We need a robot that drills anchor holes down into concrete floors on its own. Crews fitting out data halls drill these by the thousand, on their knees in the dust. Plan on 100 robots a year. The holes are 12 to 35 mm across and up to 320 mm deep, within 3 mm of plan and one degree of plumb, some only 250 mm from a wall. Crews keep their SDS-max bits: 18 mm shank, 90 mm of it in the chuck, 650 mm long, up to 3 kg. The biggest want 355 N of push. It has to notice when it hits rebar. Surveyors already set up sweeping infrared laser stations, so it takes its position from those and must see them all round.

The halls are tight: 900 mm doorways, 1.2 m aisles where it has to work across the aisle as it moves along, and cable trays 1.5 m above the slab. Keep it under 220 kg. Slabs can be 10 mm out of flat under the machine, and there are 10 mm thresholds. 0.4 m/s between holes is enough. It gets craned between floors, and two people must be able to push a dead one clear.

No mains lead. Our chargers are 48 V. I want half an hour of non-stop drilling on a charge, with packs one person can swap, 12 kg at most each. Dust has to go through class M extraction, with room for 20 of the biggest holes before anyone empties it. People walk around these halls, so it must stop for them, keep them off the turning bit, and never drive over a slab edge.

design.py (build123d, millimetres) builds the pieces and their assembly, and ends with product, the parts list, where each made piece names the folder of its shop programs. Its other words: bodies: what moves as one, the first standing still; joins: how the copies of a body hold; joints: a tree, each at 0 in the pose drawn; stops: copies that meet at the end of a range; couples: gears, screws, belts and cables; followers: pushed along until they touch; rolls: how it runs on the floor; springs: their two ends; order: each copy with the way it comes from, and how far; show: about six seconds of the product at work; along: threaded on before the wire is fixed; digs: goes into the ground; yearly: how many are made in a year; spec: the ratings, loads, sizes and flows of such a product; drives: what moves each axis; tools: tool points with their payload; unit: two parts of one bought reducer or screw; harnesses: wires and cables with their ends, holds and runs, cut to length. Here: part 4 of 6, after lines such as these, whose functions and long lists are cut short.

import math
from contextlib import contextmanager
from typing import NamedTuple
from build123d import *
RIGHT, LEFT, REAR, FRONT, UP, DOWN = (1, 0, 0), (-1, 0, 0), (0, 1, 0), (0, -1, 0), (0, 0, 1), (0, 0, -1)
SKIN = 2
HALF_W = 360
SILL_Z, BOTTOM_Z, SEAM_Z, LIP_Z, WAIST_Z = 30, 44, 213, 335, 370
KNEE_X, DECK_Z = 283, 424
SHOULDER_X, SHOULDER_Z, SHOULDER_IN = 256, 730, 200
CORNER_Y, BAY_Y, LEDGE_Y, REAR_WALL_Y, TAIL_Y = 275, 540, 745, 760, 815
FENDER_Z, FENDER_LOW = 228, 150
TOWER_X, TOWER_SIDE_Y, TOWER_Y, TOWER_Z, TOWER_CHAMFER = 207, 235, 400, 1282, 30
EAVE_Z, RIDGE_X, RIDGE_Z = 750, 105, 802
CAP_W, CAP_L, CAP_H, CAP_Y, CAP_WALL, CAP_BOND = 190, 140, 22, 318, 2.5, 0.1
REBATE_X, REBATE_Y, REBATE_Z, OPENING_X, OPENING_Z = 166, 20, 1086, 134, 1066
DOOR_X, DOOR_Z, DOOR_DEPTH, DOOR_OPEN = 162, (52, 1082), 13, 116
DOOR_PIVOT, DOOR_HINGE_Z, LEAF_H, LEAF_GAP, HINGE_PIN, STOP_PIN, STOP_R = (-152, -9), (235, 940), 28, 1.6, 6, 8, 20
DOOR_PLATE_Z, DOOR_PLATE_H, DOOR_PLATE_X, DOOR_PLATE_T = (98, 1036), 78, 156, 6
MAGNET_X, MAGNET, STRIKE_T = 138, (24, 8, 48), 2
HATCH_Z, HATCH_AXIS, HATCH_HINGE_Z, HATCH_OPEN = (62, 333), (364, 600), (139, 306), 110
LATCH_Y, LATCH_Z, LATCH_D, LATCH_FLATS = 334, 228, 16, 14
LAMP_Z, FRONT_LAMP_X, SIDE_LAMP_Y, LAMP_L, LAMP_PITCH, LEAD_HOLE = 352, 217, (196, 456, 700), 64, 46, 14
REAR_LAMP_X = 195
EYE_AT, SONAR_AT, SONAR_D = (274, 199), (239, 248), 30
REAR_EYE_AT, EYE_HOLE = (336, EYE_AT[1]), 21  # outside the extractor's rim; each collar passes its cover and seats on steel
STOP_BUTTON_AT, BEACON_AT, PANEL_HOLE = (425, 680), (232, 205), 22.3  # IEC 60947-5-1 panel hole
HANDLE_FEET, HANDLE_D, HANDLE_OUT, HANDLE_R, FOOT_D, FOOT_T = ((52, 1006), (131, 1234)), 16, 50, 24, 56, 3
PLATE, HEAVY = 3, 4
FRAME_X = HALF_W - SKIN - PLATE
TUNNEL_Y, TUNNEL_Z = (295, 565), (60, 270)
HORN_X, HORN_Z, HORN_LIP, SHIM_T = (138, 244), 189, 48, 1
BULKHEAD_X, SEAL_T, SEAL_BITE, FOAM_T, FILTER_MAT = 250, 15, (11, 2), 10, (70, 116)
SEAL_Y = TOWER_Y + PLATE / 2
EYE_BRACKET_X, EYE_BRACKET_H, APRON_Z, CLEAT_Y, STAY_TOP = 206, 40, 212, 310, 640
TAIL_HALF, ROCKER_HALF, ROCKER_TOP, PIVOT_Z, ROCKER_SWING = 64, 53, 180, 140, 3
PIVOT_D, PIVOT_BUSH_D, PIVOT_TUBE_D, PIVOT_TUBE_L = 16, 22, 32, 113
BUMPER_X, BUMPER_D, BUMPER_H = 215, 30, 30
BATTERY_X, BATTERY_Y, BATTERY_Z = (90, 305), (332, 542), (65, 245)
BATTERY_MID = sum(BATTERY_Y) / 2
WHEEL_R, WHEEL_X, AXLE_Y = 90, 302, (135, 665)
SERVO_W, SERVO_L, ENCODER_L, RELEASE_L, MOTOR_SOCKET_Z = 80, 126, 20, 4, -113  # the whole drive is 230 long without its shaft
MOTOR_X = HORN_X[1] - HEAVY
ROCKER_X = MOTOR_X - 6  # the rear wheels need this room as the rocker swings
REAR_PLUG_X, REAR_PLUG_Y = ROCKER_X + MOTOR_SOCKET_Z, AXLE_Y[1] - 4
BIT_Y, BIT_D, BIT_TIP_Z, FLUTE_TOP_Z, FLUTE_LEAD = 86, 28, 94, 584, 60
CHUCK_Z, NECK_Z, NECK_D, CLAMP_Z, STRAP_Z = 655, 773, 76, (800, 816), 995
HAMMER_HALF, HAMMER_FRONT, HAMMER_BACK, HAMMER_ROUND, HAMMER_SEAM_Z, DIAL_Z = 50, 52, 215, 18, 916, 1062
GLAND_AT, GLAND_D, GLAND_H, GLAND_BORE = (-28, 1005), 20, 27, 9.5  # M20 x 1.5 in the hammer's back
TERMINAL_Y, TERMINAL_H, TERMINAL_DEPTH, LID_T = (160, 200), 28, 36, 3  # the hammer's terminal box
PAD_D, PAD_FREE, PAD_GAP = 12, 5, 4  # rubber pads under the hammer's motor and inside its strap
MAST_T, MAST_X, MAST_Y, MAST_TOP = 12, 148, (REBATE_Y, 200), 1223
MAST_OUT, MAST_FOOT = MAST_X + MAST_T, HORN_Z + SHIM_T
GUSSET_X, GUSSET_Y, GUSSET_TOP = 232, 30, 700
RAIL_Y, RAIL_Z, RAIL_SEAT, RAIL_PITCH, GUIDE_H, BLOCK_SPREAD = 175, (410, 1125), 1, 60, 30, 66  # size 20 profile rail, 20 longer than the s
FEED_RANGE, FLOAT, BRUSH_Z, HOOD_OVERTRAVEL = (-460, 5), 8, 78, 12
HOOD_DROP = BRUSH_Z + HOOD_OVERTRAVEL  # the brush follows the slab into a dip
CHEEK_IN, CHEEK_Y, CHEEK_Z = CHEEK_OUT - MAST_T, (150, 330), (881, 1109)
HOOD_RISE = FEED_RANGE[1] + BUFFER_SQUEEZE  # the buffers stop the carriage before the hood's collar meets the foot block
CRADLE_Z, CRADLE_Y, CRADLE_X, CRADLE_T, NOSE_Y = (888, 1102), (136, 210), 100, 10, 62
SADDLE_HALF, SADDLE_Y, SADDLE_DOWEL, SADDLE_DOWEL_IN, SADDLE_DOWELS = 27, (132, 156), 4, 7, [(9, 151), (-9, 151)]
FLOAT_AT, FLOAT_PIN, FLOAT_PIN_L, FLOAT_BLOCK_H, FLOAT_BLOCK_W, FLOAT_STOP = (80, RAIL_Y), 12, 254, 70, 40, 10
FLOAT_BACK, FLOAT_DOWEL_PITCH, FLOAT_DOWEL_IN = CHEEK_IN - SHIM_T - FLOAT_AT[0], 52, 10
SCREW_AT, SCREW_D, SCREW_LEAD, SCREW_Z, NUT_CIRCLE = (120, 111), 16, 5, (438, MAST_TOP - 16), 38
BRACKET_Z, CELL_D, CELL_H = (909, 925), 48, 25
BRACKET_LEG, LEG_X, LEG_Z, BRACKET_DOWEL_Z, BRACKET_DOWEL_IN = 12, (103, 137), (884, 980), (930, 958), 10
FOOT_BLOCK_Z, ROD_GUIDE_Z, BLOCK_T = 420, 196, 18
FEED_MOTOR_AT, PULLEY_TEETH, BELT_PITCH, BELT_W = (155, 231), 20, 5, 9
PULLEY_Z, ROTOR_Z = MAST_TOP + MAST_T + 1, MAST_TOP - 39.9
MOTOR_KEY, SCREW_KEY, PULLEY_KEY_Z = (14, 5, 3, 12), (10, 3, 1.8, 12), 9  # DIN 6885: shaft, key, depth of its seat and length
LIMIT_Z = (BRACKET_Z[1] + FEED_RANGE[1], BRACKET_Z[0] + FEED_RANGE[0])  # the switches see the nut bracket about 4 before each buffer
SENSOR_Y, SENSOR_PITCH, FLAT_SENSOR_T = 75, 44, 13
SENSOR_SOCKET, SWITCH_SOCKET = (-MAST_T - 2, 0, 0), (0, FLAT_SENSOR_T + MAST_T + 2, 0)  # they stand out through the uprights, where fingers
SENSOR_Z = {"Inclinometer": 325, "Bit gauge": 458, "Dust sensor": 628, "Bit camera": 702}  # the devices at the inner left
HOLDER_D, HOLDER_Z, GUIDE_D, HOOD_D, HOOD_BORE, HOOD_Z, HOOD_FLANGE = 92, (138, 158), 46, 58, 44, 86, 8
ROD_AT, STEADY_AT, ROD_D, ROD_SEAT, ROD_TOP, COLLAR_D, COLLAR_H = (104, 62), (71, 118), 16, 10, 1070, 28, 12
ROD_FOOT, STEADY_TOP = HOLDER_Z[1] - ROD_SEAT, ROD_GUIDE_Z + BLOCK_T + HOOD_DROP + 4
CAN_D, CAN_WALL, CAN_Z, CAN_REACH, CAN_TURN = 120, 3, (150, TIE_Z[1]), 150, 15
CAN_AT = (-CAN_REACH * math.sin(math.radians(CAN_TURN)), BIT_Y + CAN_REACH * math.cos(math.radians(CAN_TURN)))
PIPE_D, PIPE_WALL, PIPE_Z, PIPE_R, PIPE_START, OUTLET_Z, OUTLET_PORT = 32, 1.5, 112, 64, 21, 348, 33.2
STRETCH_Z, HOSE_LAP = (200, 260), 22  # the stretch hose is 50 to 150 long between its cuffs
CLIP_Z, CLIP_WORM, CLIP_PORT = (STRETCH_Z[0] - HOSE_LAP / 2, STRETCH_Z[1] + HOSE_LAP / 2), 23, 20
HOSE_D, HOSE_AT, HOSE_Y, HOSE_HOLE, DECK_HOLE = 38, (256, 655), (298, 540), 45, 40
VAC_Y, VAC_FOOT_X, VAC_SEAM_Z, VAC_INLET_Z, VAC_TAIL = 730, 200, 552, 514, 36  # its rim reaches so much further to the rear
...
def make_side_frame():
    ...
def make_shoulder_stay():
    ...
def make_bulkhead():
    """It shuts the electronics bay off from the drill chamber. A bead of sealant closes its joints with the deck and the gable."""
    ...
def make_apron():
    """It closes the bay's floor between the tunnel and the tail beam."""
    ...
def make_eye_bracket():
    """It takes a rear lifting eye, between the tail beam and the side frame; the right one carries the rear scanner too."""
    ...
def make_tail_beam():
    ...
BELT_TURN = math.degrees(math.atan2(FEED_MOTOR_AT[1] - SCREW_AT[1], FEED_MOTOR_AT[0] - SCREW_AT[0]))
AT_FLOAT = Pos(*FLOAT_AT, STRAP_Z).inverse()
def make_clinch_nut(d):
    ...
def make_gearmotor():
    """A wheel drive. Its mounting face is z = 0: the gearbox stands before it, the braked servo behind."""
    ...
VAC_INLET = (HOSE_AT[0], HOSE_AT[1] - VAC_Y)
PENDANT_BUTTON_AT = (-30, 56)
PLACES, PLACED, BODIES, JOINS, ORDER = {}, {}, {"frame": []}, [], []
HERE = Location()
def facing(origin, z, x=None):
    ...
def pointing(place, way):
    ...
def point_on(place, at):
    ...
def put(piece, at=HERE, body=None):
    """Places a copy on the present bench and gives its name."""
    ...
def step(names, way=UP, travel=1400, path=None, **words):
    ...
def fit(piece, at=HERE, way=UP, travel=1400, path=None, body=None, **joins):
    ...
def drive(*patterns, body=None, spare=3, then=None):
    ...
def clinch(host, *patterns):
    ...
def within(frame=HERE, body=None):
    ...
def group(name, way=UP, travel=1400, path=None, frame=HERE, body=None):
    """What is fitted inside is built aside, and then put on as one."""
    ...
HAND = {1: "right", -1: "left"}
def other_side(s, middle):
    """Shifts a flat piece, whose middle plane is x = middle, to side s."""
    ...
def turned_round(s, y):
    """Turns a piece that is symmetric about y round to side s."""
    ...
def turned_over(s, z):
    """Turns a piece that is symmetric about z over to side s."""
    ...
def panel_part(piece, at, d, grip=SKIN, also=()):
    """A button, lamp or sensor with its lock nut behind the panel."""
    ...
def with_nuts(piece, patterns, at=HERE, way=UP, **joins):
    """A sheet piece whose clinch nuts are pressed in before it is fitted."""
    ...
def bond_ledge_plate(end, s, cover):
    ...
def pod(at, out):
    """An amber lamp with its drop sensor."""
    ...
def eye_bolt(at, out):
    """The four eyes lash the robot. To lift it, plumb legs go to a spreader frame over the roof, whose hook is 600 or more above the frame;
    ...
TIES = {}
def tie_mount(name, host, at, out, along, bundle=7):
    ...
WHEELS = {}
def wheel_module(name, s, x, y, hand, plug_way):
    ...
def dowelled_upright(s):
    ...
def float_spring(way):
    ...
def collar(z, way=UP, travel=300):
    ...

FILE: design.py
def tighten_collar(z):
    with within(Pos(*ROD_AT, z) * Rot(0, 0, 90)):
        fit("Set screw M6x6", facing((-ROD_D / 2 - 6, 0, COLLAR_H / 2), LEFT), LEFT, 10, body="hood")


# chassis: MIG-welded in a jig, drilled for the mast and reamed for the pivot pin, then powder-coated
tunnel = fit("Battery tunnel")
clinch(tunnel, *TUNNEL_NUTS)
chassis_deck = with_nuts("Chassis deck", [PDU_SCREWS, INLET_SCREWS], weld=tunnel)
bulkhead = with_nuts("Bulkhead", [LOOP_SCREWS[1]], weld=chassis_deck)
side_frames, front_plates = {}, {}
for s in PAIR:
    horn = fit(f"Horn {HAND[s]}", way=FRONT, weld=tunnel)
    front_plates[s] = with_nuts(f"Front plate {HAND[s]}", [p.side(s) for p in FRONT_NUTS + [UPPER_STUDS if s > 0 else SCANNER_BRACKET_SCREWS[s].side(s)]], way=FRONT, weld=horn)
    side_frames[s] = with_nuts("Side frame", [p.side(s) for p in SIDE_NUTS], other_side(s, FRAME_X + PLATE / 2), (s, 0, 0), weld=[tunnel, chassis_deck, front_plates[s]])
    with_nuts("Shoulder stay", [SHOULDER_SCREWS.side(s)], turned_round(s, SHOULDER_SCREWS.at[0][1]), weld=side_frames[s])
    if s > 0:
        tail = fit("Tail beam", way=LEFT)
    JOINS.append([tail, side_frames[s], "weld"])
    with_nuts("Eye bracket", [SCANNER_BRACKET_SCREWS[s]] if s > 0 else [], turned_over(s, EYE_AT[1]), REAR, weld=[tail, side_frames[s]])
fit("Apron", weld=[tunnel, tail])

# running gear
for s in PAIR:
    wheel_module(f"front {HAND[s]} wheel", s, MOTOR_X, AXLE_Y[0], s, REAR)
    fit("Beam grommet", Pos(s * REAR_PLUG_X, REAR_PLUG_Y, FENDER_Z - SKIN - HEAVY), UP, 20, snap=tail)
with group("rear axle", DOWN, 300, body="rocker"):
    rocker = fit("Rocker", Pos(0, AXLE_Y[1], 0))
    tube = fit("Pivot tube", facing((0, AXLE_Y[1] - PIVOT_TUBE_L / 2, PIVOT_Z), REAR), REAR, 150, weld=rocker)
    for s in PAIR:
        fit("Rocker end", facing((s * ROCKER_X, AXLE_Y[1], WHEEL_R), (s, 0, 0), UP), (s, 0, 0), 50, weld=rocker)
    for s in PAIR:
        fit("Pivot bush", facing((0, AXLE_Y[1] + s * PIVOT_TUBE_L / 2, PIVOT_Z), (0, s, 0)), (0, s, 0), 40, press=tube)
        fit("Rocker bumper", Pos(s * BUMPER_X, AXLE_Y[1], ROCKER_TOP), UP, 40)
        fit("Lock nut M8", facing((s * BUMPER_X, AXLE_Y[1], ROCKER_TOP - HEAVY), DOWN), DOWN, 20)
        wheel_module(f"rear {HAND[s]} wheel", s, ROCKER_X, AXLE_Y[1], -s, UP)
with within(facing((0, AXLE_Y[1] + TAIL_HALF, PIVOT_Z), FRONT)):
    fit("Pivot pin", HERE, DOWN, 250)
    fit("Washer M12", Pos(0, 0, 2 * TAIL_HALF), UP, 22)
    fit("Lock nut M12", Pos(0, 0, 2 * TAIL_HALF + 2.5), UP, 19)
for s in PAIR:
    with_nuts("Hinge post", [HINGE_POST_SCREWS.side(s), LOW_HINGE_SCREWS.side(s)], turned_over(s, HATCH_HINGE_Z[0]), (s, 0, 0))
    drive(HINGE_POST_SCREWS.side(s), spare=10, then=(s * 200, 0, 0))

# battery trays
for s in PAIR:
    with within(turned_round(s, BATTERY_MID)):
        fit("Battery tray", path=[(0, 0, 3), (400, 0, 0)])
        drive(TRAY_SCREWS)
        fit("Battery dock", Pos(BATTERY_X[0], BATTERY_MID, BATTERY_Z[0]), RIGHT)
        drive(DOCK_SCREWS)

# mast, built on the bench; it is lowered on to its shims, and its dowels find the horns
step([put("Foot shim", turned_over(s, HORN_Z + SHIM_T / 2)) for s in PAIR])
uprights, springs, buffers, float_stops = {}, [], [], []

with group("mast"):
    uprights[1] = dowelled_upright(1)
    foot = fit("Foot block", way=LEFT)
    drive(FOOT_BLOCK_SCREWS)
    fit("Plain bush", Pos(*ROD_AT, FOOT_BLOCK_Z + 1), UP, 40, press=foot)
    guide = fit("Rod guide", way=LEFT)
    drive(ROD_GUIDE_SCREWS)
    for at in (ROD_AT, STEADY_AT):
        fit("Plain bush", Pos(*at, ROD_GUIDE_Z + 1), UP, 40, press=guide)
    fit("Rail", facing((MAST_X + RAIL_SEAT, RAIL_Y, sum(RAIL_Z) / 2), LEFT, UP), LEFT)
    drive(RAIL_SCREWS)
    limit_switches = [panel_part("Limit switch", facing((MAST_X, 128, z), LEFT), 12, MAST_T)[0] for z in LIMIT_Z]
    with group("carriage", body="carriage"):
        with within(body="cradle"):
            cradle_plate = fit("Cradle plate")
            for s in PAIR:
                fit("Hammer pad", facing((s * 16, CRADLE_Y[1] - PAD_D, CRADLE_Z[0]), DOWN), glue=cradle_plate)
                fit("Float bush", Pos(s * FLOAT_AT[0], FLOAT_AT[1], CRADLE_Z[0]), UP, 40, press=cradle_plate)
            with group("neck saddle", DOWN):
                saddle = fit("Neck saddle")
                for at in SADDLE_DOWELS:
                    fit("Dowel 4x12", Pos(*at, CRADLE_Z[0] - CRADLE_T - SADDLE_DOWEL_IN), UP, 20, press=saddle)
            drive(SADDLE_SCREWS)
            for s in PAIR:
                cradle_cheek = with_nuts(f"Cradle cheek {HAND[s]}", [CRADLE_SCREWS.side(s), FLOAT_CAP_SCREWS.side(s), STRAP_SCREW.side(s)])
                drive(CRADLE_SCREWS.side(s))
                with within(turned_round(s, RAIL_Y) * AT_FLOAT.inverse()):  # the springs go in free, through the cheek's flanges
                    low_sleeve = fit("Bump sleeve", facing((0, 0, -FLOAT_BLOCK_H / 2 - FLOAT), DOWN), RIGHT, 100, glue=cradle_cheek)
                    springs.append(float_spring(-1))
                    with group(f"{HAND[s]} float", RIGHT, 100, body="carriage"):
                        float_block = fit("Float block")
                        fit("Dowel 10x20", facing((-10, 0, 0), LEFT), LEFT, 30, press=float_block)
                        for z in about(0, FLOAT_DOWEL_PITCH):
                            fit("Dowel 6x20", facing((FLOAT_BACK - FLOAT_DOWEL_IN, 0, z), RIGHT), RIGHT, 30, press=float_block)
                        float_stops.append({1: [low_sleeve, float_block], -1: [fit("Bump sleeve", Pos(0, 0, FLOAT_BLOCK_H / 2), glue=float_block), cradle_cheek]})
                    float_pin = fit("Float pin", Pos(0, 0, -FLOAT_PIN_L / 2), UP, 300, body="carriage")
                    fit("Spring pin 5x40", facing((0, FLOAT_BLOCK_W / 2, 0), REAR, RIGHT), REAR, 50, body="carriage", press=[float_block, float_pin])
                    springs.append(float_spring(1))
                with group(f"{HAND[s]} float cap", UP, 60, frame=turned_round(s, RAIL_Y)):
                    float_cap = fit("Float cap")
                    fit("Float bush", facing((*FLOAT_AT, CRADLE_Z[1]), DOWN), DOWN, 40, press=float_cap)
                drive(FLOAT_CAP_SCREWS.side(s))
            fit("Grit shield", way=FRONT)
            drive(SHIELD_SCREWS)
            with within(Pos(0, BIT_Y, 0)):
                hammer, _, _, chuck = step([put("Hammer"), put("Hammer grip"), put("Mode dial", facing((0, -HAMMER_FRONT - 2, DIAL_Z), FRONT, RIGHT)), put("Chuck", body="spindle")], FRONT)
                gland = fit("Cable gland", facing((GLAND_AT[0], HAMMER_BACK, GLAND_AT[1]), REAR, UP), REAR, 40)
            fit("Neck clamp", way=FRONT, clamp=hammer)
            drive(CLAMP_SCREWS)
            for s in PAIR:
                fit("Hammer pad", facing((s * 22, BIT_Y - HAMMER_FRONT, STRAP_Z), REAR), FRONT, glue=hammer)
            fit("Hammer strap", way=FRONT)
            drive(STRAP_SCREW, STRAP_SCREW.side(-1))
        for s in PAIR:
            fit("Cheek shim", turned_round(s, RAIL_Y), (s, 0, 0))
            with group(f"{HAND[s]} cheek", (s, 0, 0)):
                side_plate = fit(f"Carriage cheek {HAND[s]}")
                if s > 0:
                    for x, z in BRACKET_DOWELS:
                        fit("Dowel 6x20", facing((x, CHEEK_Y[0] + BRACKET_DOWEL_IN, z), FRONT), FRONT, 30, press=side_plate)
                    for name, y in (("cheek", RAIL_Y), ("cheek rear", 270)):
                        tie_mount(name, side_plate, (CHEEK_IN, y, STRAP_Z - BLOCK_SPREAD), LEFT, REAR, 4)
                step([put("Rail block", facing((s * (MAST_X + RAIL_SEAT), RAIL_Y, STRAP_Z + way * BLOCK_SPREAD), (-s, 0, 0), UP)) for way in (-1, 1)], (s, 0, 0))
                drive(BLOCK_SCREWS.side(s))
            drive(FLOAT_BLOCK_SCREWS.side(s))
        fit("Carriage back", way=REAR)
        drive(BACK_SCREWS, BACK_SCREWS.side(-1))
        moving_anchor = fit("Loop anchor", facing((-LOOP_X, CHEEK_Y[1] + MAST_T, LOOP_Z[0]), REAR, RIGHT), REAR)
        drive(LOOP_SCREWS[0])
        nut_bracket = fit("Nut bracket", way=FRONT)
        drive(BRACKET_SCREWS)
        load_cell = fit("Load cell", Pos(*SCREW_AT, BRACKET_Z[1]), RIGHT)
        drive(CELL_SCREWS)
    with group("left upright", DOWN):
        uprights[-1] = dowelled_upright(-1)
        fit("Rail", facing((-MAST_X - RAIL_SEAT, RAIL_Y, sum(RAIL_Z) / 2), RIGHT, UP), RIGHT)
        drive(RAIL_SCREWS.side(-1))
    with group("mast tie", REAR):
        fit("Mast tie")
        buffers += step([put("Buffer", Pos(BUFFER_STUDS[0].side(s).at[0])) for s in PAIR])
        fit("Datum plate", way=FRONT)
        drive(DATUM_SCREW)
    drive(TIE_SCREWS, TIE_SCREWS.side(-1))
    with group("hose shroud", REAR, frame=Pos(*CAN_AT, 0)):
        shroud = fit("Hose shroud")
        outlet = fit("Outlet elbow", Pos(0, 0, OUTLET_Z) * Rot(180, 0, 0), path=[(0, -37, 0), (0, 0, 200)], weld=shroud)
        fit("Shroud cap", weld=shroud)
        outlet_clip = fit("Hose clip", facing((0, HOSE_Y[0] + HOSE_LAP / 2 - CAN_AT[1], OUTLET_Z), REAR, LEFT), REAR)
    drive(SHROUD_SCREWS)
    with within(Pos(*SCREW_AT, 0)):
        inner, outer = step([put("Floating bearing inner", Pos(0, 0, SCREW_Z[0] - 8), "screw"), put("Floating bearing outer", Pos(0, 0, SCREW_Z[0] - 8))], UP, 30)
        ball_screw, ball_nut = step([put("Ball screw", Pos(0, 0, SCREW_Z[1]) * Rot(0, 0, BELT_TURN - 90), "screw"), put("Ball nut", Pos(0, 0, BRACKET_Z[1] + CELL_H), "carriage")])
        JOINS.append([inner, ball_screw, "press"])
    drive(NUT_SCREWS, body="carriage")
    stop_collars = [collar(ROD_GUIDE_Z + BLOCK_T + HOOD_DROP, LEFT), collar(FOOT_BLOCK_Z - HOOD_RISE - COLLAR_H, LEFT)]
    lift_collar = collar(BRACKET_Z[1], LEFT)
    fit("Lift rod", Pos(*ROD_AT, ROD_FOOT), body="hood")
    for name in stop_collars + [lift_collar]:
        tighten_collar(PLACED[name].position.Z)
    with within(Pos(*SCREW_AT, 0)):
        fit("Bearing housing", Pos(0, 0, MAST_TOP))
        for z in (SCREW_Z[1], SCREW_Z[1] + 8):
            inner, outer = step([put("Fixed bearing inner", Pos(0, 0, z), "screw"), put("Fixed bearing outer", Pos(0, 0, z))])
            JOINS.append([inner, ball_screw, "press"])
        fit("Bearing nut", Pos(0, 0, MAST_TOP), body="screw")
    with group("mast head"):
        fit("Mast head")
        for s in PAIR:
            x, y, z = BUFFER_STUDS[1].side(s).at[0]
            fit("Buffer post", Pos(x, y, 0), DOWN)
            drive(BUFFER_POST_SCREW.side(s))
            buffers.append(fit("Buffer", facing((x, y, z), DOWN), DOWN))
    drive(HEAD_SCREWS, HEAD_SCREWS.side(-1), HOUSING_SCREWS)
    feed_motor = step([put("Feed motor", Pos(*FEED_MOTOR_AT, MAST_TOP)), put("Feed motor shaft", Pos(*FEED_MOTOR_AT, ROTOR_Z) * Rot(0, 0, BELT_TURN - 90), "feed rotor")], path=[(0, 0, -36), (300, 0, 0)])
    drive(FEED_MOTOR_SCREWS)
    pulleys = []
    for name, at, body, (shaft, _, depth, _) in (("Screw", SCREW_AT, "screw", SCREW_KEY), ("Motor", FEED_MOTOR_AT, "feed rotor", MOTOR_KEY)):
        with within(Pos(*at, PULLEY_Z) * Rot(0, 0, BELT_TURN - 90), body):
            fit(f"{name} key", facing((shaft / 2 - depth, 0, PULLEY_KEY_Z), RIGHT, UP), RIGHT, 10)
            pulleys.append(fit(f"{name} pulley"))
            fit("Set screw M4x6", facing((-shaft / 2 - 5, 0, 4.5), LEFT), LEFT, 15)
    belt, = step([put("Belt", Pos(*SCREW_AT, PULLEY_Z + 11) * Rot(0, 0, BELT_TURN))], in_place="wound")  # it is endless and goes on together with the motor pulley
    receiver = fit("Receiver", Pos(0, CAP_Y, MAST_TOP + MAST_T))
    drive(RECEIVER_SCREWS)
    for s in PAIR:
        fit("Gusset", turned_round(s, GUSSET_Y), (s, 0, 0))
        drive(GUSSET_SCREWS.side(s))
    door_switch = fit("Door switch", facing((MAST_X - FLAT_SENSOR_T, 30, DOOR_PLATE_Z[1]), UP, FRONT), path=[(-16, 0, 0), (0, -300, 0)])
    drive(DOOR_SWITCH_SCREWS)
    for name, z in SENSOR_Z.items():
        fit(name, Pos(-MAST_X, SENSOR_Y, z), path=[(24, 0, 0), (0, -300, 0)])
        drive(SENSOR_SCREWS[name])
    fit("Bit rest", way=FRONT)
    drive(REST_SCREWS)
    fit("Sensor shelf", path=[(10, 0, 0), (0, -300, 0)])
    drive(SHELF_SCREWS)
    fit("Cable guard", way=REAR)
    drive(GUARD_SCREWS)
for s in PAIR:
    drive(MAST_SCREWS.side(s), GUSSET_FOOT_SCREWS.side(s))

# bit guide and dust path
with group("hood", DOWN, 400, body="hood"):
    with within(Pos(0, BIT_Y, 0) * Rot(0, 0, CAN_TURN)):
        hood = fit("Dust hood")
        suction_pipe = fit("Suction pipe", Pos(0, CAN_REACH, PIPE_Z), REAR, weld=hood)
        brush = fit("Brush skirt", way=DOWN, snap=hood)
    fit("Guide holder")
    drive(HOOD_SCREWS)
    fit("Guide bush", Pos(0, BIT_Y, HOLDER_Z[1]))
    fit("Steady rod", Pos(*STEADY_AT, ROD_FOOT))
    drive(GUIDE_SCREW, STEADY_SCREW)
    with within(Pos(*CAN_AT, 0)):
        low_cuff, stretch_hose, top_cuff = step([put("Hose cuff", Pos(0, 0, STRETCH_Z[0] - HOSE_LAP)), put("Stretch hose", Pos(0, 0, STRETCH_Z[0])), put("Hose cuff", Pos(0, 0, STRETCH_Z[1]), "frame")])
        fit("Hose clip", Pos(0, 0, CLIP_Z[0]), clamp=low_cuff)
        fit("Hose clip", Pos(0, 0, CLIP_Z[1]), body="frame", clamp=top_cuff)  # it is tightened last, through the shroud
    JOINS += [[low_cuff, suction_pipe, "press"], [top_cuff, outlet, "press"]]
    springs.append({"copy": stretch_hose, "from": ["hood", [*CAN_AT, STRETCH_Z[0]]], "to": ["frame", [*CAN_AT, STRETCH_Z[1]]]})  # its wire helix
drive(ROD_SCREW, body="hood")

# electrics
fixed_anchor = fit("Loop anchor", facing((LOOP_X, TOWER_Y, LOOP_Z[1]), FRONT, RIGHT))
drive(LOOP_SCREWS[1])
for x, z in BULKHEAD_WAYS:  # each is stopped with sealing putty once its cables are in
    fit("Grommet", facing((x, TOWER_Y, z), REAR), REAR, 20, snap=bulkhead)
fit("Hose grommet", facing((HOSE_AT[0], TOWER_Y, OUTLET_Z), REAR), REAR, 20, snap=bulkhead)
step([put("Rubber mount", facing((x, TOWER_Y + PLATE, z), REAR)) for x, z in PANEL_MOUNTS], REAR)
step([put("Lock nut M4", facing((x, TOWER_Y, z), FRONT)) for x, z in PANEL_MOUNTS], FRONT, 10)
with group("electronics", REAR):
    panel = fit("Electronics panel")
    step([put(name, facing((x, PANEL_FACE, z), REAR, LEFT)) for name, (_, _, _, places) in UNITS.items() for x, z in places], REAR)
    lacing_bars = step([put("Lacing bar", Pos(0, 0, z - BAR_Z[0])) for z in BAR_Z], REAR)
    drive(UNIT_SCREWS, BOARD_POSTS, BAR_SCREWS)
    io_board = fit("IO board", facing((BOARD_AT[0], PANEL_FACE + BOARD_LIFT, BOARD_AT[1]), REAR, LEFT), REAR)
    drive(BOARD_SCREWS)
step([put("Lock nut M4", facing((x, PANEL_FACE, z), REAR)) for x, z in PANEL_MOUNTS], REAR, 10)
fit("Power unit", Pos(0, sum(PDU_Y) / 2, TUNNEL_Z[1] + PLATE))
drive(PDU_SCREWS)
hose, = step([put("Suction hose")], in_place="threaded")
fit("Hose clip", facing((HOSE_AT[0], HOSE_Y[1] - HOSE_LAP / 2, OUTLET_Z), REAR, LEFT), REAR, clamp=hose)
with group("inlet", REAR):
    inlet_bracket = fit("Inlet bracket")
    inlet = fit("Inlet elbow", Pos(*HOSE_AT, OUTLET_Z), REAR, weld=inlet_bracket)
drive(INLET_SCREWS)
JOINS += [[outlet_clip, hose, "clamp"], [hose, outlet, "press"], [hose, inlet, "press"]]
for s, hand in HAND.items():
    inward = (-s, 0, 0)
    tie_mount(f"{hand} tunnel", chassis_deck, (s * 120, 315, TUNNEL_Z[1] + PLATE), UP, REAR, 10)
    tie_mount(f"{hand} deck", chassis_deck, (s * 235, 500, TUNNEL_Z[1] + PLATE), UP, RIGHT, 12)
    tie_mount(f"{hand} tail", tail, (s * 190, 650, FENDER_Z - SKIN), UP, REAR, 7)
    for name, y in (("front", 70), ("middle", 300), ("rear", 545)):
        tie_mount(f"{hand} {name}", side_frames[s], (s * FRAME_X, y, 320), inward, REAR)
    for name, z in (("high", 875), ("low", 760)):
        tie_mount(f"{hand} {name}", uprights[s], (s * MAST_OUT, 190, z), (s, 0, 0), UP, 8 if s > 0 else 5)
    tie_mount(f"{hand} mast", uprights[s], (s * MAST_OUT, 190, 560), (s, 0, 0), REAR, 9)
    tie_mount(f"{hand} edge", bulkhead, (s * 190, TOWER_Y, 575), FRONT, UP, 9)
tie_mount("head", uprights[-1], (-MAST_OUT, 190, 1110), LEFT, UP, 5)
tie_mount("camera", uprights[-1], (-MAST_OUT, 190, 680), LEFT, REAR, 5)
tie_mount("sensors", uprights[-1], (-MAST_OUT, 140, 430), LEFT, UP, 6)
tie_mount("packs", tunnel, (0, TUNNEL_Y[1] - PLATE, 170), FRONT, UP)
tie_mount("computer", "Computer-1", (-20, PANEL_FACE + UNITS["Computer"][2], 704), REAR, RIGHT, 6)
tie_mount("panel", panel, (-178, PANEL_FACE, 676), REAR, RIGHT, 6)
tie_mount("door", uprights[1], (MAST_OUT, 50, 820), RIGHT, UP)
with within(Pos(0, BIT_Y, 0), "cradle"):  # once the hammer is wired
    fit("Terminal lid", way=LEFT, travel=200)
    drive(LID_SCREWS)

# lower covers, lamps and hatches
lamps, hatches = {}, {}
for s in PAIR:
    out = (s, 0, 0)
    hatch, latch = f"{HAND[s]} hatch", f"{HAND[s]} latch"
    with within(turned_round(s, BATTERY_MID)):  # the packs go in last of all, through the open hatches
        fit("Battery", Pos(BATTERY_X[0], BATTERY_MID, BATTERY_Z[0]), RIGHT)
        drive(BATTERY_SCREW)
    with group(hatch, path=[(0, 10, 0), (s * 200, 0, 0)], body=hatch):
        clinch(fit("Hatch", other_side(s, HALF_W - SKIN / 2)), HATCH_SCREWS.side(s))
        for z in HATCH_HINGE_Z:
            at = facing((s * HATCH_AXIS[0], HATCH_AXIS[1], z), (0, 0, s), out)
            hinge = step([put("Hatch hinge fixed", at, "frame"), put("Hatch hinge moving", at)], out)
        drive(HATCH_SCREWS.side(s))
        with within(facing((s * HALF_W, LATCH_Y, LATCH_Z), out, (0, s, 0))):
            lock = step([put("Latch housing"), put("Latch handle", body=latch)])
            fit("Panel nut M16", Pos(0, 0, -SKIN) * Rot(180, 0, 0), DOWN)
            cam = fit("Latch cam", Rot(0, 0, 90 + 90 * s), DOWN, body=latch)
            drive(CAM_SCREW, body=latch)
    hatches[s] = {"hinge": hinge, "lock": lock, "shut": [BODIES[hatch][0], side_frames[s]]}
fender = fit("Fender", path=[(0, 0, 20), (0, 400, 0)])
fit("Lamp grommet", Pos(*FENDER_WAY, FENDER_Z - SKIN), UP, 20, snap=fender)
with group("rear wall", REAR):
    rear_wall = fit("Rear wall")
    clinch(rear_wall, REAR_LAMP_SCREWS, REAR_LAMP_SCREWS.side(-1))
    for s, along, z in WALL_GROMMETS:
        fit("Lamp grommet", facing(wall_slant(s).from_local_coords((along, z)), (-s, -1, 0)), polar(1, 90 - 45 * s) + (0,), 20, snap=rear_wall)
    isolator, = panel_part("Isolator", facing((ISOLATOR_AT[0], REAR_WALL_Y, ISOLATOR_AT[1]), REAR, RIGHT), 22)
with group("deck", path=[(0, 0, 50), (0, 700, 0)]):
    deck = fit("Deck")
    for s in PAIR:
        with_nuts("Shoulder cleat", [CLEAT_SCREWS.side(s)], turned_round(s, CLEAT_Y), weld=deck)
        clinch(deck, VAC_CRADLE_SCREWS.side(s))
        fit("Deck grommet", Pos(s * HOSE_AT[0], HOSE_AT[1], DECK_Z - SKIN), UP, 20, snap=deck)
        bond_ledge_plate("rear", s, deck)
for s in PAIR:
    out = (s, 0, 0)
    fit("Post cover", other_side(s, HALF_W - SKIN / 2), DOWN, 100)
    drive(FENDER_SCREWS.side(s), LOW_HINGE_SCREWS.side(s), TOP_HINGE_SCREWS.side(s))
    fit("Sill", other_side(s, HALF_W - SKIN / 2), out)
    drive(SILL_SCREWS.side(s))
    fit(f"Lower corner {HAND[s]}", way=out)
    drive(LOWER_STUDS.side(s), CORNER_SCREWS.side(s), ARCH_SCREWS.side(s))
    eye_bolt((s * EYE_AT[0], SKIN, EYE_AT[1]), FRONT)
    eye_bolt((s * REAR_EYE_AT[0], TAIL_Y - SKIN, REAR_EYE_AT[1]), REAR)
    corner = fit(f"Vented corner {HAND[s]}", way=out)
    drive(VENT_SCREWS.side(s))
    lamps[s] = [pod((s * FRONT_LAMP_X, 0, LAMP_Z), FRONT), *(pod((s * HALF_W, y, LAMP_Z), out) for y in SIDE_LAMP_Y), pod((s * REAR_LAMP_X, REAR_WALL_Y, LAMP_Z), REAR)]
    drive(FRONT_LAMP_SCREWS.side(s), SIDE_LAMP_SCREWS.side(s), REAR_LAMP_SCREWS.side(s))
drive(UPPER_STUDS)
scanners = {}
for s, cover, y in ((1, fender, TAIL_Y), (-1, corner, 0)):
    x, z = SCANNER_GROMMET_AT[s]
    fit("Lamp grommet", facing((s * x, y, z), (0, -s, 0)), (0, s, 0), 20, snap=cover)
    with group(f"{HAND[s]} scanner", (0, s, 0), frame=Pos(SCANNER_AT[s]) * turned_round(-s, 0)):
        fit("Scanner bracket")
        with within(SCANNER_HUNG):
            scanners[s] = fit("Scanner")
            drive(SCANNER_SCREWS)
    drive(SCANNER_BRACKET_SCREWS[s])
with within(facing((-SONAR_AT[0], 0, SONAR_AT[1]), FRONT)):
    sonar = fit("Sonar", HERE, UP, 60)
    fit("Panel nut M30", Pos(0, 0, -SKIN - HEAVY) * Rot(180, 0, 0), path=[(0, 0, -12)])

# shoulders, tower and extractor
CATCHES = [(1, DOOR_PLATE_Z[0]), (-1, DOOR_PLATE_Z[0]), (-1, DOOR_PLATE_Z[1])]  # at the upper free corner the door switch is the catch, with no steel before it
stop_buttons, beacons = {}, {}
for s in PAIR:
    with group(f"{HAND[s]} shoulder", (s, 0, 0)):
        shoulder = fit(f"Shoulder {HAND[s]}")
        fit("Shoulder front", turned_round(s, SKIN / 2), FRONT, weld=shoulder)
        clinch(shoulder, GABLE_SCREWS.side(s), BAY_SCREWS.side(s))
        bond_ledge_plate("front", s, shoulder)
        fit("Bulkhead seal", turned_round(s, SEAL_Y), (-s, 0, 0), glue=shoulder)
        face, vents = shoulder_face(*STOP_BUTTON_AT), shoulder_face(SEAL_Y + (SEAL_T + FILTER_MAT[0]) / 2, 532).offset(-SKIN)
        flip = lambda v: (s * v.X, v.Y, v.Z)
        fit("Filter mat", facing(flip(vents.origin), flip(-vents.z_dir), REAR), (-s, 0, 0), glue=shoulder)
        stop_buttons[s] = panel_part("Stop button", facing(flip(face.origin), flip(face.z_dir), REAR), 22, also=[("Stop button head", f"{HAND[s]} stop")])
        beacons[s], = panel_part("Green lamp" if s > 0 else "Reset button", Pos(s * BEACON_AT[0], BEACON_AT[1], SHOULDER_Z), 22)
    drive(SHOULDER_SCREWS.side(s), CLEAT_SCREWS.side(s), SHOULDER_FRONT_SCREW.side(s), POSTS.side(s))
gable = fit("Gable", path=[(0, 0, 10), (0, 700, 0)])
fit("Lamp grommet", Pos(*GABLE_WAY, RIDGE_Z - SKIN), UP, 20, snap=gable)  # it is stopped with sealing putty
drive(GABLE_SCREWS, GABLE_SCREWS.side(-1))
aerials = {s: panel_part("Aerial", Pos(s * AERIAL_AT[0], AERIAL_AT[1], RIDGE_Z), 12)[0] for s in PAIR}

with group("tower"):
    tower = fit("Tower front")
    tower_back = fit("Tower back", way=REAR, weld=tower)
    fit("Lintel", way=FRONT, weld=tower)
    jambs = {s: fit(f"Jamb {HAND[s]}", way=FRONT, weld=tower) for s in PAIR}
    for s in PAIR:
        fit("Jamb foot", Pos(s * (REBATE_X + OPENING_X) / 2, 0, BOTTOM_Z - SKIN), DOWN, weld=jambs[s])
    clinch(tower, HANDLE_TOP_SCREWS, HANDLE_TOP_SCREWS.side(-1))
    strikes = [fit("Strike plate", Pos(s * (OPENING_X + 9), REBATE_Y - SKIN, z), FRONT, glue=jambs[s]) for s, z in CATCHES]
    with within(FLANK_PLACE):
        flank_camera = fit("Flank camera", way=FRONT)
        drive(FLANK_SCREWS)
    tie_mount("tower high", tower_back, (24, TOWER_Y, 1110), REAR, UP, 5)
    tie_mount("tower low", tower_back, (GABLE_WAY[0], TOWER_Y, 890), REAR, UP, 5)
drive(ROOF_POSTS)
with group("roof"):  # it comes off for the belt, the feed motor and the receiver
    roof = fit("Roof")
    fit("Roof cap", Pos(0, CAP_Y, TOWER_Z + CAP_BOND), glue=roof)
drive(ROOF_SCREWS)
for s in PAIR:
    out = (s, 0, 0)
    drive(TOWER_SCREW.side(s), JAMB_SCREWS.side(s))
    low, high = (Vector(s * (TOWER_X + FOOT_T), *foot) for foot in HANDLE_FEET)
    with group(f"{HAND[s]} handle", out):
        handle = fit("Handle", facing(low, out, tuple(high - low)))
        for at in (low, high):
            fit("Handle foot", facing(at, (-s, 0, 0), UP), (-s, 0, 0), weld=handle)
    drive(HANDLE_LOW_SCREWS.side(s), HANDLE_TOP_SCREWS.side(s))
with within(PLACED["Handle-1"] * facing((math.dist(*HANDLE_FEET) - 88, 0, HANDLE_OUT), RIGHT, UP)):
    pendant, _ = step([put("Pendant"), put("Pendant button", facing((PENDANT_BUTTON_AT[0], 11, PENDANT_BUTTON_AT[1]), FRONT))], REAR)
    JOINS.append([pendant, "Handle-1", "snap"])
with group("bay cover", path=[(0, 40, 0), (0, 0, 60), (0, 400, 0)]):
    bay_cover = fit("Bay cover")
    for s in PAIR:
        fit("Filter mat", facing((s * 60, BAY_Y, 754), FRONT, UP), FRONT, glue=bay_cover)
drive(BAY_SCREWS, BAY_SCREWS.side(-1))
for s in PAIR:
    fit("Extractor cradle", turned_round(s, VAC_SCREW.at[0][1]))
    drive(VAC_CRADLE_SCREWS.side(s))
with within(Pos(0, VAC_Y, 0)):
    extractor, *_ = step([put("Extractor"), put("Inlet cuff", Pos(*VAC_INLET)), put("Dust bag"), put("Extractor head"), put("Fine filter", Pos(TURBINE_X, 0, VAC_SEAM_Z)), put("Turbine", Pos(TURBINE_X, 0, TURBINE_Z))])
extractor_screw, = drive(VAC_SCREW, VAC_SCREW.side(-1))
bit = fit("Bit", Pos(0, BIT_Y, 0), DOWN, body="spindle", snap=chuck)  # on site it goes in through the door, slanted, with the guide bush loose on it

# door
DOOR_PLACE = Pos(*DOOR_PIVOT) * Rot(0, 0, -DOOR_OPEN) * Pos(*DOOR_PIVOT).inverse()
jamb_leaves = step([put("Jamb leaf", Pos(*DOOR_PIVOT, z)) for z in DOOR_HINGE_Z], path=[(25, 0, 0), (0, -200, 0)])
drive(JAMB_LEAF_SCREWS, spare=8, then=(0, -200, 0))
step([put("Thrust washer", Pos(*DOOR_PIVOT, z)) for z in DOOR_HINGE_Z], FRONT)
with within(DOOR_PLACE, "door"):
    with group("door", RIGHT, 200):
        door = fit("Door")
        for z in DOOR_HINGE_Z:
            fit("Hinge doubler", Pos(0, 0, z), REAR, glue=door)
            with within(Pos(*DOOR_PIVOT, z)):
                door_leaf = fit("Door leaf", way=LEFT)
                door_stop = fit("Dowel 8x24", Pos(*STOP_AT, -8), DOWN, 30, press=door_leaf)
        fit("Door knob", Pos(0, -SKIN) * facing(KNOB_SCREW.at[0], FRONT), FRONT)
        drive(DOOR_LEAF_SCREWS, KNOB_SCREW)
        fit("Window", way=REAR)
        fit("Window frame", way=REAR)
        drive(WINDOW_SCREWS)
        step([put("Kick plate"), put("Door plate")], REAR)
        drive(DOOR_PLATE_SCREWS)
        magnets = step([put("Door magnet", Pos(s * MAGNET_X, SKIN + DOOR_PLATE_T, z)) for s, z in CATCHES], REAR)
        fit("Switch actuator", Pos(MAGNET_X, SKIN + DOOR_PLATE_T, DOOR_PLATE_Z[1]), REAR)
        drive(MAGNET_SCREWS)
        fit("Door box", facing((0, SKIN + DOOR_PLATE_T, DOOR_PLATE_Z[0]), REAR, RIGHT), REAR)
        drive(DOOR_BOX_SCREWS)

step([put("Hinge screw", Pos(*DOOR_PIVOT, z + HINGE_SCREW.grip)) for z in DOOR_HINGE_Z], path=[(0, 0, 50), (-100, -100, 0), (-300, 0, 0)])

# ---------------------------------------------------------------- wiring
# 48 V: two packs, each fused at 50 A -> an ideal diode each, so that no pack charges the other and an empty dock is dead -> main fuse 50 A
#   -> isolator. Drilling draws 46 A, driving 44 A at most; one pack carries it while the other is swapped. A chopper takes the braking energy.
#   Behind two contactors in series: hammer 29 A (fuse 35 A, relay), extractor 12.5 A (15 A, relay), two wheel drivers 20 A each (25 A).
#   Before them: feed driver 10 A (20 A), converter 4 A (7.5 A). Each servo's hybrid cable carries phases, earth, brake and a two-wire encoder.
#   Each kind of outlet has a plug of its own, so that no lead fits another's socket: hammer XT90, extractor Powerpole, wheels XT60, feed Mega-Fit, converter XT30.
# 24 V: converter, 10 A -> computer 1.8 A (3 A), IO board 0.6 A (2 A), safety controller 4.5 A (5 A). The controller feeds the scanners, the flank camera, the ten
#   lamp pods, the limit switches, the contactors and, through the drivers, the five brakes; each of its outputs is limited to 1 A.
#   Each driver's brakes have an output of their own. The flank camera changes its field with the rear scanner, on the same two outputs.
#   The IO board feeds and reads the sonar, bit gauge, dust sensor, inclinometer and load cell, and switches the green lamp and the two tool relays.
# Stop: a stop button, the pendant's stop key or the open door takes the torque off all drivers in two channels, closes the spring brakes and
#   drops both contactors. The reset key on the left shoulder works only once both mirror contacts have closed.
#   A person in the field of a scanner or of the flank camera stops the wheels and the feed in the same way and drops the hammer's contactors, since a foot
#   can reach the bit under the shut door. A drop sensor that loses the floor stops the wheels; a limit switch stops the feed.
#   The front scanner sweeps the front and the left, the rear one the rear and the right; the flank camera watches the wedge that the rear right wheel hides from it.
#   With the door open or a person in a field, the pendant's held enabling key frees the feed alone, for its jog keys, at a safely limited 33 mm/s.
# Data: CAN from the computer through the IO board and the wheel drivers to the feed driver, with stubs to the packs and the inclinometer;
#   Ethernet to the safety controller; PoE to camera and receiver; an aerial on the gable for each of the two radios.
FREE_LENGTHS = {  # from each end or tie to the next, run by run
    "Battery right": [255],
    "Wheel power right": [135],
    "Front servo right": [165, 255],
    "Rear servo right": [315],
    "Body right": [68, 105, 130, 265, 275, 232, 180, 150, 170, 150, 230, 245, 185, 285],
    "Battery left": [255],
    "Wheel power left": [135],
    "Front servo left": [165, 255],
    "Rear servo left": [315],
    "Body left": [64, 105, 130, 470, 275, 232, 180, 150, 170, 150, 230, 245, 185, 180],
    "Pack data": [60, 400, 210, 210],
    "Isolator": [150],
    "Feed power": [170, 47],
    "Converter power": [105],
    "Extractor power": [350],
    "Board power": [55, 65],
    "Computer power": [55, 130, 33],
    "Safety power": [55, 180, 33],
    "Contactors": [33, 130, 210],
    "Torque off": [62, 71, 130, 145, 240],
    "Safety data": [140],
    "Aerial right": [150],
    "Aerial left": [140],
    "Flank camera": [165, 240, 120],
    "Tool relays": [60, 175],
    "CAN computer": [34, 65],
    "CAN left": [70, 60],
    "CAN right": [245],
    "CAN feed": [140],
    "Feed servo": [430, 115, 160],
    "Camera": [425, 170],
    "Receiver": [450, 120, 245, 330],
    "Carriage": [175, 145, 175, 270, 545, 150, 74, 265, 100, 95],
    "Mast right": [515, 275, 240, 345, 220, 165, 175, 200],
    "Mast left": [275, 240, 180, 200, 165, 175, 285],
    "Stop right": [160],
    "Stop left": [85, 80, 210, 49, 290],
}
HARNESSES = []


def end(copy, by, at, out, row=None, **words):
    """A plug or wire end, given in the coordinates of its piece."""
    place = PLACED[copy]
    return {"on": copy, "by": by, "at": point_on(place, at), "out": pointing(place, out), **({"row": pointing(place, row)} if row else {}), **words}


def port(unit, name, copy=1, **words):
    if name in PORTS[unit]:
        plug, u, v = PORTS[unit][name]
        at, out, row = (u, v, UNITS[unit][2] if unit in UNITS else PDU_H), UP, RIGHT
    else:
        plug, at, out, row = EDGE_PORTS[unit][name]
    return end(f"{unit}-{copy}", SERVO_PLUG if plug == "M17" else plug, at, out, row, keyed="label and cut length", **words)


def header(ref, **words):
    return {"board": io_board, "ref": ref, "keyed": "pin count and cut length", **words}


def through(way, s=1):
    return s * way[0], TOWER_Y, way[1]


def laced(bar, x, bundle=4, along=UP):
    """A tie on the lower (0) or upper (1) lacing bar."""
    name = f"bar {bar + 1} at {x}"
    TIES[name] = {"tie": lacing_bars[bar], "at": [x, BAR_Y + 0.2 + bundle / 2, BAR_Z[bar]], "along": list(along)}
    return name


def harness(name, after, ends, runs, wires=(), cables=()):
    """A run is a list of ends, ties and points, or such a list and its cover."""
    lengths, laid, holds = iter(FREE_LENGTHS.get(name, ())), [], {}
    for run in runs:
        stations, cover = run if isinstance(run, tuple) else (run, None)
        via = []
        for station in stations[:-1]:
            via += [station, next(lengths, 0)] if isinstance(station, str) else [list(station)]
        holds.update({station: TIES[station] for station in stations if station in TIES})
        laid.append({"via": via + stations[-1:], **({"cover": cover} if cover else {})})
    HARNESSES.append({"name": name, "after": after, "ends": ends, "holds": holds, "runs": laid, "wires": list(wires), "cables": list(cables)})


def pair(net, size, amps, a="a", b="b", back="GND"):
    return [[net, f"{a}.1", f"{b}.1", f"{size} red", amps], [back, f"{a}.2", f"{b}.2", f"{size} black", amps]]


def link(name, after, a, b, way, wires=(), cable=None, cover=None):
    """A harness with two ends."""
    harness(name, after, {"a": a, "b": b}, [(["a", *way, "b"], cover)], wires, [{**cable, "from": "a", "to": "b"}] if cable else [])


IN_ORDER = tuple(enumerate(("brown", "blue", "black", "white", "grey", "pink"), 1))  # each core's pin and colour
M12_SENSOR = ((1, "brown"), (3, "blue"), (4, "black"))  # IEC 60947-5-2: supply, 0 V, signal
M12_CAN = ((2, "red"), (3, "black"), (4, "white"), (5, "blue"))  # CiA 303-1: supply, 0 V, high, low


def cores(a, first, b, nets, pins=IN_ORDER, kind="cable", amps=0.05):
    """A cable from a row of pins at end a to the device at end b."""
    return {"kind": f"{len(nets)}x0.14 {kind}", "from": a, "to": b, "cores": [[net, str(first + k), str(pins[k][0]), pins[k][1], amps] for k, net in enumerate(nets)]}


def from_board(ref, first, count, to, *how):
    return cores(ref, first, to, BOARD_PLUGS[ref][1].split()[first - 1:][:count], *how)


def two_channels(net, a, b):
    return cores(a, 1, b, [f"{net}_{contact}" for contact in (11, 12, 21, 22)])


def pin_to_pin(nets, amps):
    return [[net, f"a.{pin}", f"b.{pin}", f"AWG24 {colour}", amps] for net, (pin, colour) in zip(nets.split(), IN_ORDER)]


def servo_cable(motor):
    """10 A without end, and 30 A for the two seconds that the driver allows."""
    rows = [("U", "black 1.5", 10), ("V", "brown 1.5", 10), ("W", "grey 1.5", 10), ("CASE", "green-yellow 1.5", 0), ("BRAKE", "red 0.34", 0.3), ("BRAKE_BACK", "violet 0.34", 0.3), ("DATA_A", "white 0.34", 0.15), ("DATA_B", "blue 0.34", 0.15)]
    tag = motor.upper().replace(" ", "_")
    return {"kind": "8x1.5 screened hybrid servo cable", "d": 10, "cores": [[f"{tag}_{net}", str(k), str(k), f"{core} mm2", amps] for k, (net, core, amps) in enumerate(rows, 1)]}


SERVO_PLUG, SAFETY = "M17 8", "Safety controller"
ETHERNET, COAX = {"kind": "Cat6 patch cable", "d": 4.5, "amps": 0.2}, {"kind": "coax", "d": 2.8}
CAN_BUS = [[net, f"a.{k}", f"b.{k}", f"AWG24 {colour}", 0.05] for k, (net, colour) in enumerate((("CANH", "yellow"), ("CANL", "green"), ("GND", "black")), 1)]
BARE, CLAD, SHOULDERS_ON = TIES["door"]["tie"], sonar, "@left shoulder"

for k, (s, hand) in enumerate(HAND.items(), 1):
    link(f"Battery {hand}", BARE, end(f"Battery dock-{k}", "lead", (-28, 0, 26), LEFT, REAR, pitch=16), port("Power unit", f"{hand} battery"),
         [(s * 30, 435, 125), (s * 30, 428, 265)], pair(f"PACK_{hand.upper()}", "AWG8 silicone", 46))
    link(f"Wheel power {hand}", BARE, port("Power unit", hand), port("Wheel driver", "power", k), [(s * 90, 506, 372), (s * 128, 498, 404)], pair("+48V", "AWG14 silicone", 20))
    front, rear = (end(WHEELS[f"{axle} {hand} wheel"]["motor"][0], SERVO_PLUG, (52, 0, MOTOR_SOCKET_Z), RIGHT, **angled) for axle, angled in (("front", {"exit": list(UP)}), ("rear", {})))
    inner, outer = port("Wheel driver", "ab"[s < 0], k), port("Wheel driver", "ab"[s > 0], k, exit=list(REAR))
    link(f"Front servo {hand}", BARE, inner, front, [(s * 115, 431, 305), through(SERVO_WAY, s), f"{hand} tunnel", (s * 123, 240, 260)], cable=servo_cable(f"front {hand}"))
    link(f"Rear servo {hand}", BARE, outer, rear, [(s * 150, 560, 345), (s * 130, 640, 280)], cable=servo_cable(f"rear {hand}"))

    tag, x = hand[0].upper(), 136 if s > 0 else 104
    ends = {f"pod {n}": end(lamp, "JST PA 4", (0, 0, 0), DOWN, RIGHT) for n, lamp in enumerate(lamps[s], 1)}
    ends.update(pods=port(SAFETY, f"{hand} pods"), fields=port(SAFETY, f"{hand} scanner"), scanner=end(scanners[s], "spring", SCANNER_LEAD, FRONT, RIGHT, pitch=1.2))
    way = [(146, 505, 455), (172, 512, 410), (184, 505, 330)] if s > 0 else [(88, 518, 440), (0, 526, 405), (-130, 524, 388), (-186, 505, 315)]
    harness(f"Body {hand}", CLAD, ends, [
        ["pods", laced(1, x, 16)],
        ["fields", (x - 4, 500, 668), laced(1, x, 16)],
        ([laced(1, x, 16), laced(0, x, 16), *way, f"{hand} deck"], "ties"),
        [f"{hand} deck", (s * 305, 480, 292), through(BODY_WAY, s), f"{hand} middle", f"{hand} front"],
        [f"{hand} front", (s * 320, 38, 335), (s * 245, 36, 352), "pod 1"],
        [f"{hand} middle", (s * 330, 240, 338), (s * 322, 208, 350), "pod 2"],
        [f"{hand} deck", (s * 295, 485, 305), (s * 318, 458, 348), "pod 3"],
        [f"{hand} deck", (s * 320, 503, 305), f"{hand} rear", (s * 305, 620, 345), (s * 292, 665, LAMP_Z), (s * 306, 685.5, LAMP_Z), (s * 330, 700, LAMP_Z), "pod 4"],
        [f"{hand} rear", (s * 320, 590, 295), (s * 220, 605, 245), f"{hand} tail"],
        [f"{hand} tail", (s * 192, 695, 262), (s * 195, 718, 338), "pod 5"],
        [f"{hand} tail", (180, 700, 250), (185, 738, 246), (*FENDER_WAY, FENDER_Z), (193, 756, 178), (220, 790, 166), "scanner"] if s > 0 else [f"{hand} front", (-335, 42, 295), (-320, 36, 245), "scanner"],
    ], cables=[cores("pods", 4 * n - 3, f"pod {n}", ["+24V", "GND", f"AMBER_{tag}", f"FLOOR_{tag}{n}"], amps=0.08) for n in range(1, 6)]
        + [cores("fields", 1, "scanner", ["+24V", "GND", *(f"{net}_{tag}{n}" for net in ("CLEAR", "FIELD") for n in (1, 2))], amps=0.2)])

harness("Pack data", BARE, {"J4": header("J4"), **{hand: end(f"Battery dock-{k}", "lead", (-28, 0, 12), LEFT, REAR, pitch=1.5) for k, hand in enumerate(HAND.values(), 1)}}, [
    ["J4", laced(0, -72, 7), (-62, 482, 400), (-20, 466, 320), (0, 466, 250), "packs"],
    *(["packs", (s * 4, 495, 95), (s * 20, 445, 78), hand] for s, hand in HAND.items()),
], cables=[from_board("J4", first, 3, hand, IN_ORDER, "twisted-pair cable") for first, hand in zip((1, 4), HAND.values())])
link("Isolator", "@rear wall", port("Power unit", "isolator"), end(isolator, "screw", (0, 0, -34), DOWN, RIGHT, pitch=12), [], pair("PACK", "AWG8 silicone", 46, back="MAIN"))
link("Feed power", BARE, port("Power unit", "feed"), port("Feed driver", "power"), [laced(0, 56, 7)], pair("MAIN", "AWG14 silicone", 10))
link("Converter power", BARE, port("Power unit", "converter"), port("Converter", "in"), [(0, 503, 390)], pair("MAIN", "AWG18", 4))
link("Extractor power", "@deck", port("Power unit", "extractor"), end(extractor, "Deutsch 2", EXTRACTOR_SOCKET, LEFT, REAR, after=extractor_screw),
     [(-72, 565, 368), (-170, 630, 372), (-250, 652, 392), (-HOSE_AT[0], HOSE_AT[1], DECK_Z + 10)], pair("EXTRACTOR_48V", "AWG14 silicone", 12.5))
link("Board power", BARE, port("Converter", "board"), header("J1"), [laced(0, -24)], pair("+24V", "AWG22", 0.6))
link("Computer power", BARE, port("Converter", "computer"), port("Computer", "power"), [laced(0, -8), laced(1, -8)], pair("+24V", "AWG22", 1.8))
link("Safety power", BARE, port("Converter", "safety"), port(SAFETY, "power"), [laced(0, 8), (30, 468, 580), (78, 468, 594), laced(1, 88)], pair("+24V", "AWG20", 4.5))
link("Contactors", BARE, port(SAFETY, "contactors"), port("Power unit", "contactors"), [laced(1, 120, 5), laced(0, 120, 5), (75, 500, 420), (38, 534, 368)], pin_to_pin("COIL_1 GND COIL_2 GND MIRROR_OUT MIRROR_BACK", 0.3), cover="ties")
harness("Torque off", BARE, {"a": port(SAFETY, "drives"), "feed": port("Feed driver", "safety"), **{hand: port("Wheel driver", "safety", k) for k, hand in enumerate(HAND.values(), 1)}}, [
    ["a", laced(1, 40, 9)],
    [laced(1, 40, 9), (50, 488, 582), "feed"],
    [laced(1, 40, 9), laced(0, 40, 7)],
    [laced(0, 40, 7), (62, 486, 452), (118, 486, 438), "right"],
    [laced(0, 40, 7), (20, 492, 440), (-118, 488, 436), "left"],
], cables=[cores("a", first, hand, [f"BRAKE_24V_{hand.upper()}", "GND", "WHEELS_ON_1", "WHEELS_ON_2"], amps=0.6) for first, hand in zip((1, 5), HAND.values())]
    + [cores("a", 9, "feed", ["BRAKE_24V_FEED", "GND", "FEED_ON_1", "FEED_ON_2", "FEED_FAST"], amps=0.3)])
link("Safety data", BARE, port("Computer", "safety"), port(SAFETY, "data"), [(-30, 518, 676), (30, 514, 680)], cable=ETHERNET)
for s, unit in ((1, SAFETY), (-1, "Computer")):
    link(f"Aerial {HAND[s]}", "@tower", port(unit, "aerial"), end(aerials[s], "lead", (0, 0, -10), DOWN, RIGHT), [(s * 88, 502, 735)], cable=COAX)
harness("Flank camera", "@tower", {"a": port(SAFETY, "flank"), "b": end(flank_camera, "spring", FLANK_LEAD, LEFT, REAR, pitch=1.2)},
        [["a", (*GABLE_WAY, RIDGE_Z), "tower low", "tower high", "b"]], cables=[cores("a", 1, "b", ["+24V", "GND", "CLEAR_F1", "CLEAR_F2", "FIELD_R1", "FIELD_R2"], amps=0.55)])
link("Tool relays", BARE, header("J5"), port("Power unit", "control"), [laced(0, -40)], pin_to_pin(BOARD_PLUGS["J5"][1], 0.08))
link("CAN computer", BARE, port("Computer", "can"), header("J2"), [laced(1, -40, 6), (-39, 482, 598)], CAN_BUS, cover="twisted")
link("CAN left", BARE, header("J3"), port("Wheel driver", "can left", 2), [laced(0, -136)], CAN_BUS, cover="twisted")
link("CAN right", BARE, port("Wheel driver", "can right", 2), port("Wheel driver", "can left"), [(-85, 472, 445), (0, 464, 432), (85, 472, 445)], CAN_BUS, cover="twisted")
link("CAN feed", BARE, port("Wheel driver", "can right"), port("Feed driver", "can"), [(148, 468, 480), (112, 468, 535)], CAN_BUS, cover="twisted")
link("Feed servo", BARE, port("Feed driver", "motor"), end(feed_motor[0], SERVO_PLUG, (10, 0, -150), DOWN),
     [(200, 436, 570), through(FEED_WAY), (222, 320, 580), (180, 215, 680), "right low", "right high"], cable=servo_cable("feed"))
link("Camera", BARE, port("Computer", "camera"), end("Bit camera-1", "M12 8", SENSOR_SOCKET, LEFT), [(-155, 518, 685), (-202, 480, 696), (-212, 400, 697), (-175, 260, 682), "camera", (-215, 135, 690), (-234, 92, 700)], cable=ETHERNET)
link("Receiver", BARE, port("Computer", "receiver"), end(receiver, "M12 8", (0, -42, 14), FRONT),
     [(-155, 518, 712), (-202, 480, 712), (-212, 400, 708), (-175, 240, 705), "left low", "left high", "head", (-168, 192, 1232), (-130, 198, 1253), (-35, 205, 1247)], cable=ETHERNET)

TIES["fixed anchor"] = {"tie": fixed_anchor, "at": [LOOP_X, LOOP_Y, LOOP_Z[1]], "along": list(UP)}
TIES["moving anchor"] = {"tie": moving_anchor, "at": [-LOOP_X, LOOP_Y, LOOP_Z[0]], "along": list(UP)}
TIES["gland"] = {"by": gland, "at": point_on(PLACED[gland], (0, 0, 18)), "along": list(REAR)}
harness("Carriage", BARE, {"supply": port("Power unit", "hammer"), "J8": header("J8"), "hammer": end(hammer, "spring", (GLAND_AT[0], TERMINAL_Y[0], GLAND_AT[1]), REAR, UP, pitch=8),
                           "cell": end(load_cell, "lead", (-CELL_D / 2, 0, CELL_H / 2), LEFT, REAR, pitch=1.5)}, [
    ["supply", (75, 520, 372), (88, 495, 425), laced(0, 88, 8), (82, 508, 556), laced(1, 72, 10)],
    ["J8", (-18, 485, 564), (30, 500, 568), laced(1, 72, 10)],
    [laced(1, 72, 10), (LOOP_X, 476, 725), (LOOP_X, 440, 765), (LOOP_X, TOWER_Y, 766), "fixed anchor"],
    (["fixed anchor", *[(x, LOOP_Y, z) for x, z in (polar(LOOP_X, -45 * k, (0, 675)) for k in range(5))], "moving anchor"], "braid"),
    ["moving anchor", (-68, 376, 975), (-42, 366, 1008), "gland", "hammer"],
    ["moving anchor", (-55, 365, 975), (20, 340, 972), (85, 308, 940), "cheek rear", "cheek", (92, 146, 934), (72, 126, 937), "cell"],
], pair("HAMMER_48V", "AWG12 silicone", 29, "supply", "hammer"), [from_board("J8", 1, 3, "cell", IN_ORDER, "robot cable")])

stop_ends = {s: end(stop_buttons[s][0], "screw", (0, 0, -34), DOWN, RIGHT, pitch=4) for s in PAIR}
harness("Mast right", SHOULDERS_ON, {
    "J7": header("J7"), "inputs": port(SAFETY, "mast", fitted_in_place=True), "switch": end(door_switch, "M8 4", SWITCH_SOCKET, REAR, exit=list(DOWN)),
    "green": end(beacons[1], "screw", (0, 0, -34), DOWN, RIGHT, pitch=6), **{name: end(switch, "lead", (0, 0, -22), DOWN, RIGHT, pitch=1.5) for name, switch in zip(("top", "low"), limit_switches)}}, [
    ["J7", (-62, 490, 590), (0, 515, 592), (130, 512, 600), (195, 470, 632), through(MAST_WAY), (205, 378, 622), "right edge"],
    ["inputs", (168, 490, 712), (204, 465, 660), through(MAST_WAY), (205, 378, 622), "right edge"],
    (["right edge", (186, 365, 535), (174, 270, 552), "right mast"], "ties"),
    ["right mast", (172, 110, 590), (170, 60, 720), "door"],
    ["door", (176, 34, 940), "switch"],
    ["door", (180, 75, 880), (192, 112, 925), "top"],
    ["right mast", (185, 140, 540), (195, 128, 470), "low"],
    ["right mast", (195, 150, 580), (228, 195, 655), "green"],
], cables=[two_channels("DOOR", "inputs", "switch"), cores("inputs", 5, "top", ["+24V", "GND", "LIMIT_TOP"]), cores("inputs", 8, "low", ["+24V", "GND", "LIMIT_LOW"]), from_board("J7", 1, 2, "green")])
harness("Mast left", CLAD, {"J6": header("J6", fitted_in_place=True), "sonar": end(sonar, "lead", (0, 0, -17), DOWN, RIGHT, pitch=1.5),
                            **{name: end(f"{name}-1", "M12 5", SENSOR_SOCKET, LEFT, keyed="cut length") for name in list(SENSOR_Z)[:3]}}, [
    (["J6", (-160, 480, 592), (-204, 474, 622), through(MAST_WAY, -1), (-205, 378, 622), "left edge", (-186, 365, 535), (-174, 270, 552), "left mast"], "ties"),
    ["left mast", (-212, 130, 595), (-229, 92, 624), "Dust sensor"],
    ["left mast", (-212, 125, 520), (-230, 85, 472), "Bit gauge"],
    ["left mast", (-170, 145, 530), "sensors"],
    ["sensors", (-202, 120, 375), (-232, 88, 335), "Inclinometer"],
    ["sensors", (-195, 135, 360), (-238, 110, 280), (-239, 55, 250), "sonar"],
], cables=[from_board("J6", 1, 4, "Inclinometer", M12_CAN, "twisted-pair cable"), from_board("J6", 5, 3, "Bit gauge", M12_SENSOR), from_board("J6", 8, 3, "Dust sensor", M12_SENSOR), from_board("J6", 11, 3, "sonar")])
harness("Stop right", SHOULDERS_ON, {"a": port(SAFETY, "right stop"), "b": stop_ends[1]}, [["a", (168, 488, 696), (186, 465, 688), (197, 434, 678), "b"]], cables=[two_channels("STOP_R", "a", "b")])
harness("Stop left", SHOULDERS_ON, {"a": port(SAFETY, "left stop"), "b": stop_ends[-1], "reset": port(SAFETY, "reset"), "key": end(beacons[-1], "screw", (0, 0, -34), DOWN, RIGHT, pitch=6)}, [
    ["a", (28, 488, 705), "computer"],
    ["reset", (26, 484, 716), "computer"],
    ["computer", (-75, 478, 696), (-115, 478, 662), (-150, 474, 662), "panel"],
    ["panel", "b"],
    ["panel", (-210, 426, 662), (-224, 400, 646), (-226, 330, 660), (-230, 225, 672), "key"],
], pair("RESET", "AWG24", 0.05, "reset", "key", "RESET_BACK"), [two_channels("STOP_L", "a", "b")])


def copies(piece, part):
    return [place * part for place in PLACES[piece]]


if __name__ == "__main__":
    assembly = Compound(children=[
        *copies("Battery tunnel", make_battery_tunnel()),  # Battery tunnel
        *copies("Clinch nut M5", make_clinch_nut(5)),  # Clinch nut M5
        *copies("Clinch nut M4", make_clinch_nut(4)),  # Clinch nut M4
        *copies("Clinch nut M6", make_clinch_nut(6)),  # Clinch nut M6
        *copies("Clinch nut M3", make_clinch_nut(3)),  # Clinch nut M3
        *copies("Chassis deck", make_chassis_deck()),  # Chassis deck
        *copies("Bulkhead", make_bulkhead()),  # Bulkhead
        *copies("Horn right", make_horn_right()),  # Horn right
        *copies("Front plate right", make_front_plate_right()),  # Front plate right
        *copies("Side frame", make_side_frame()),  # Side frame
        *copies("Shoulder stay", make_shoulder_stay()),  # Shoulder stay
        *copies("Tail beam", make_tail_beam()),  # Tail beam
        *copies("Eye bracket", make_eye_bracket()),  # Eye bracket
        *copies("Horn left", make_horn_left()),  # Horn left
        *copies("Front plate left", make_front_plate_left()),  # Front plate left
        *copies("Apron", make_apron()),  # Apron
        *copies("Gearmotor", make_gearmotor()),  # Gearmotor
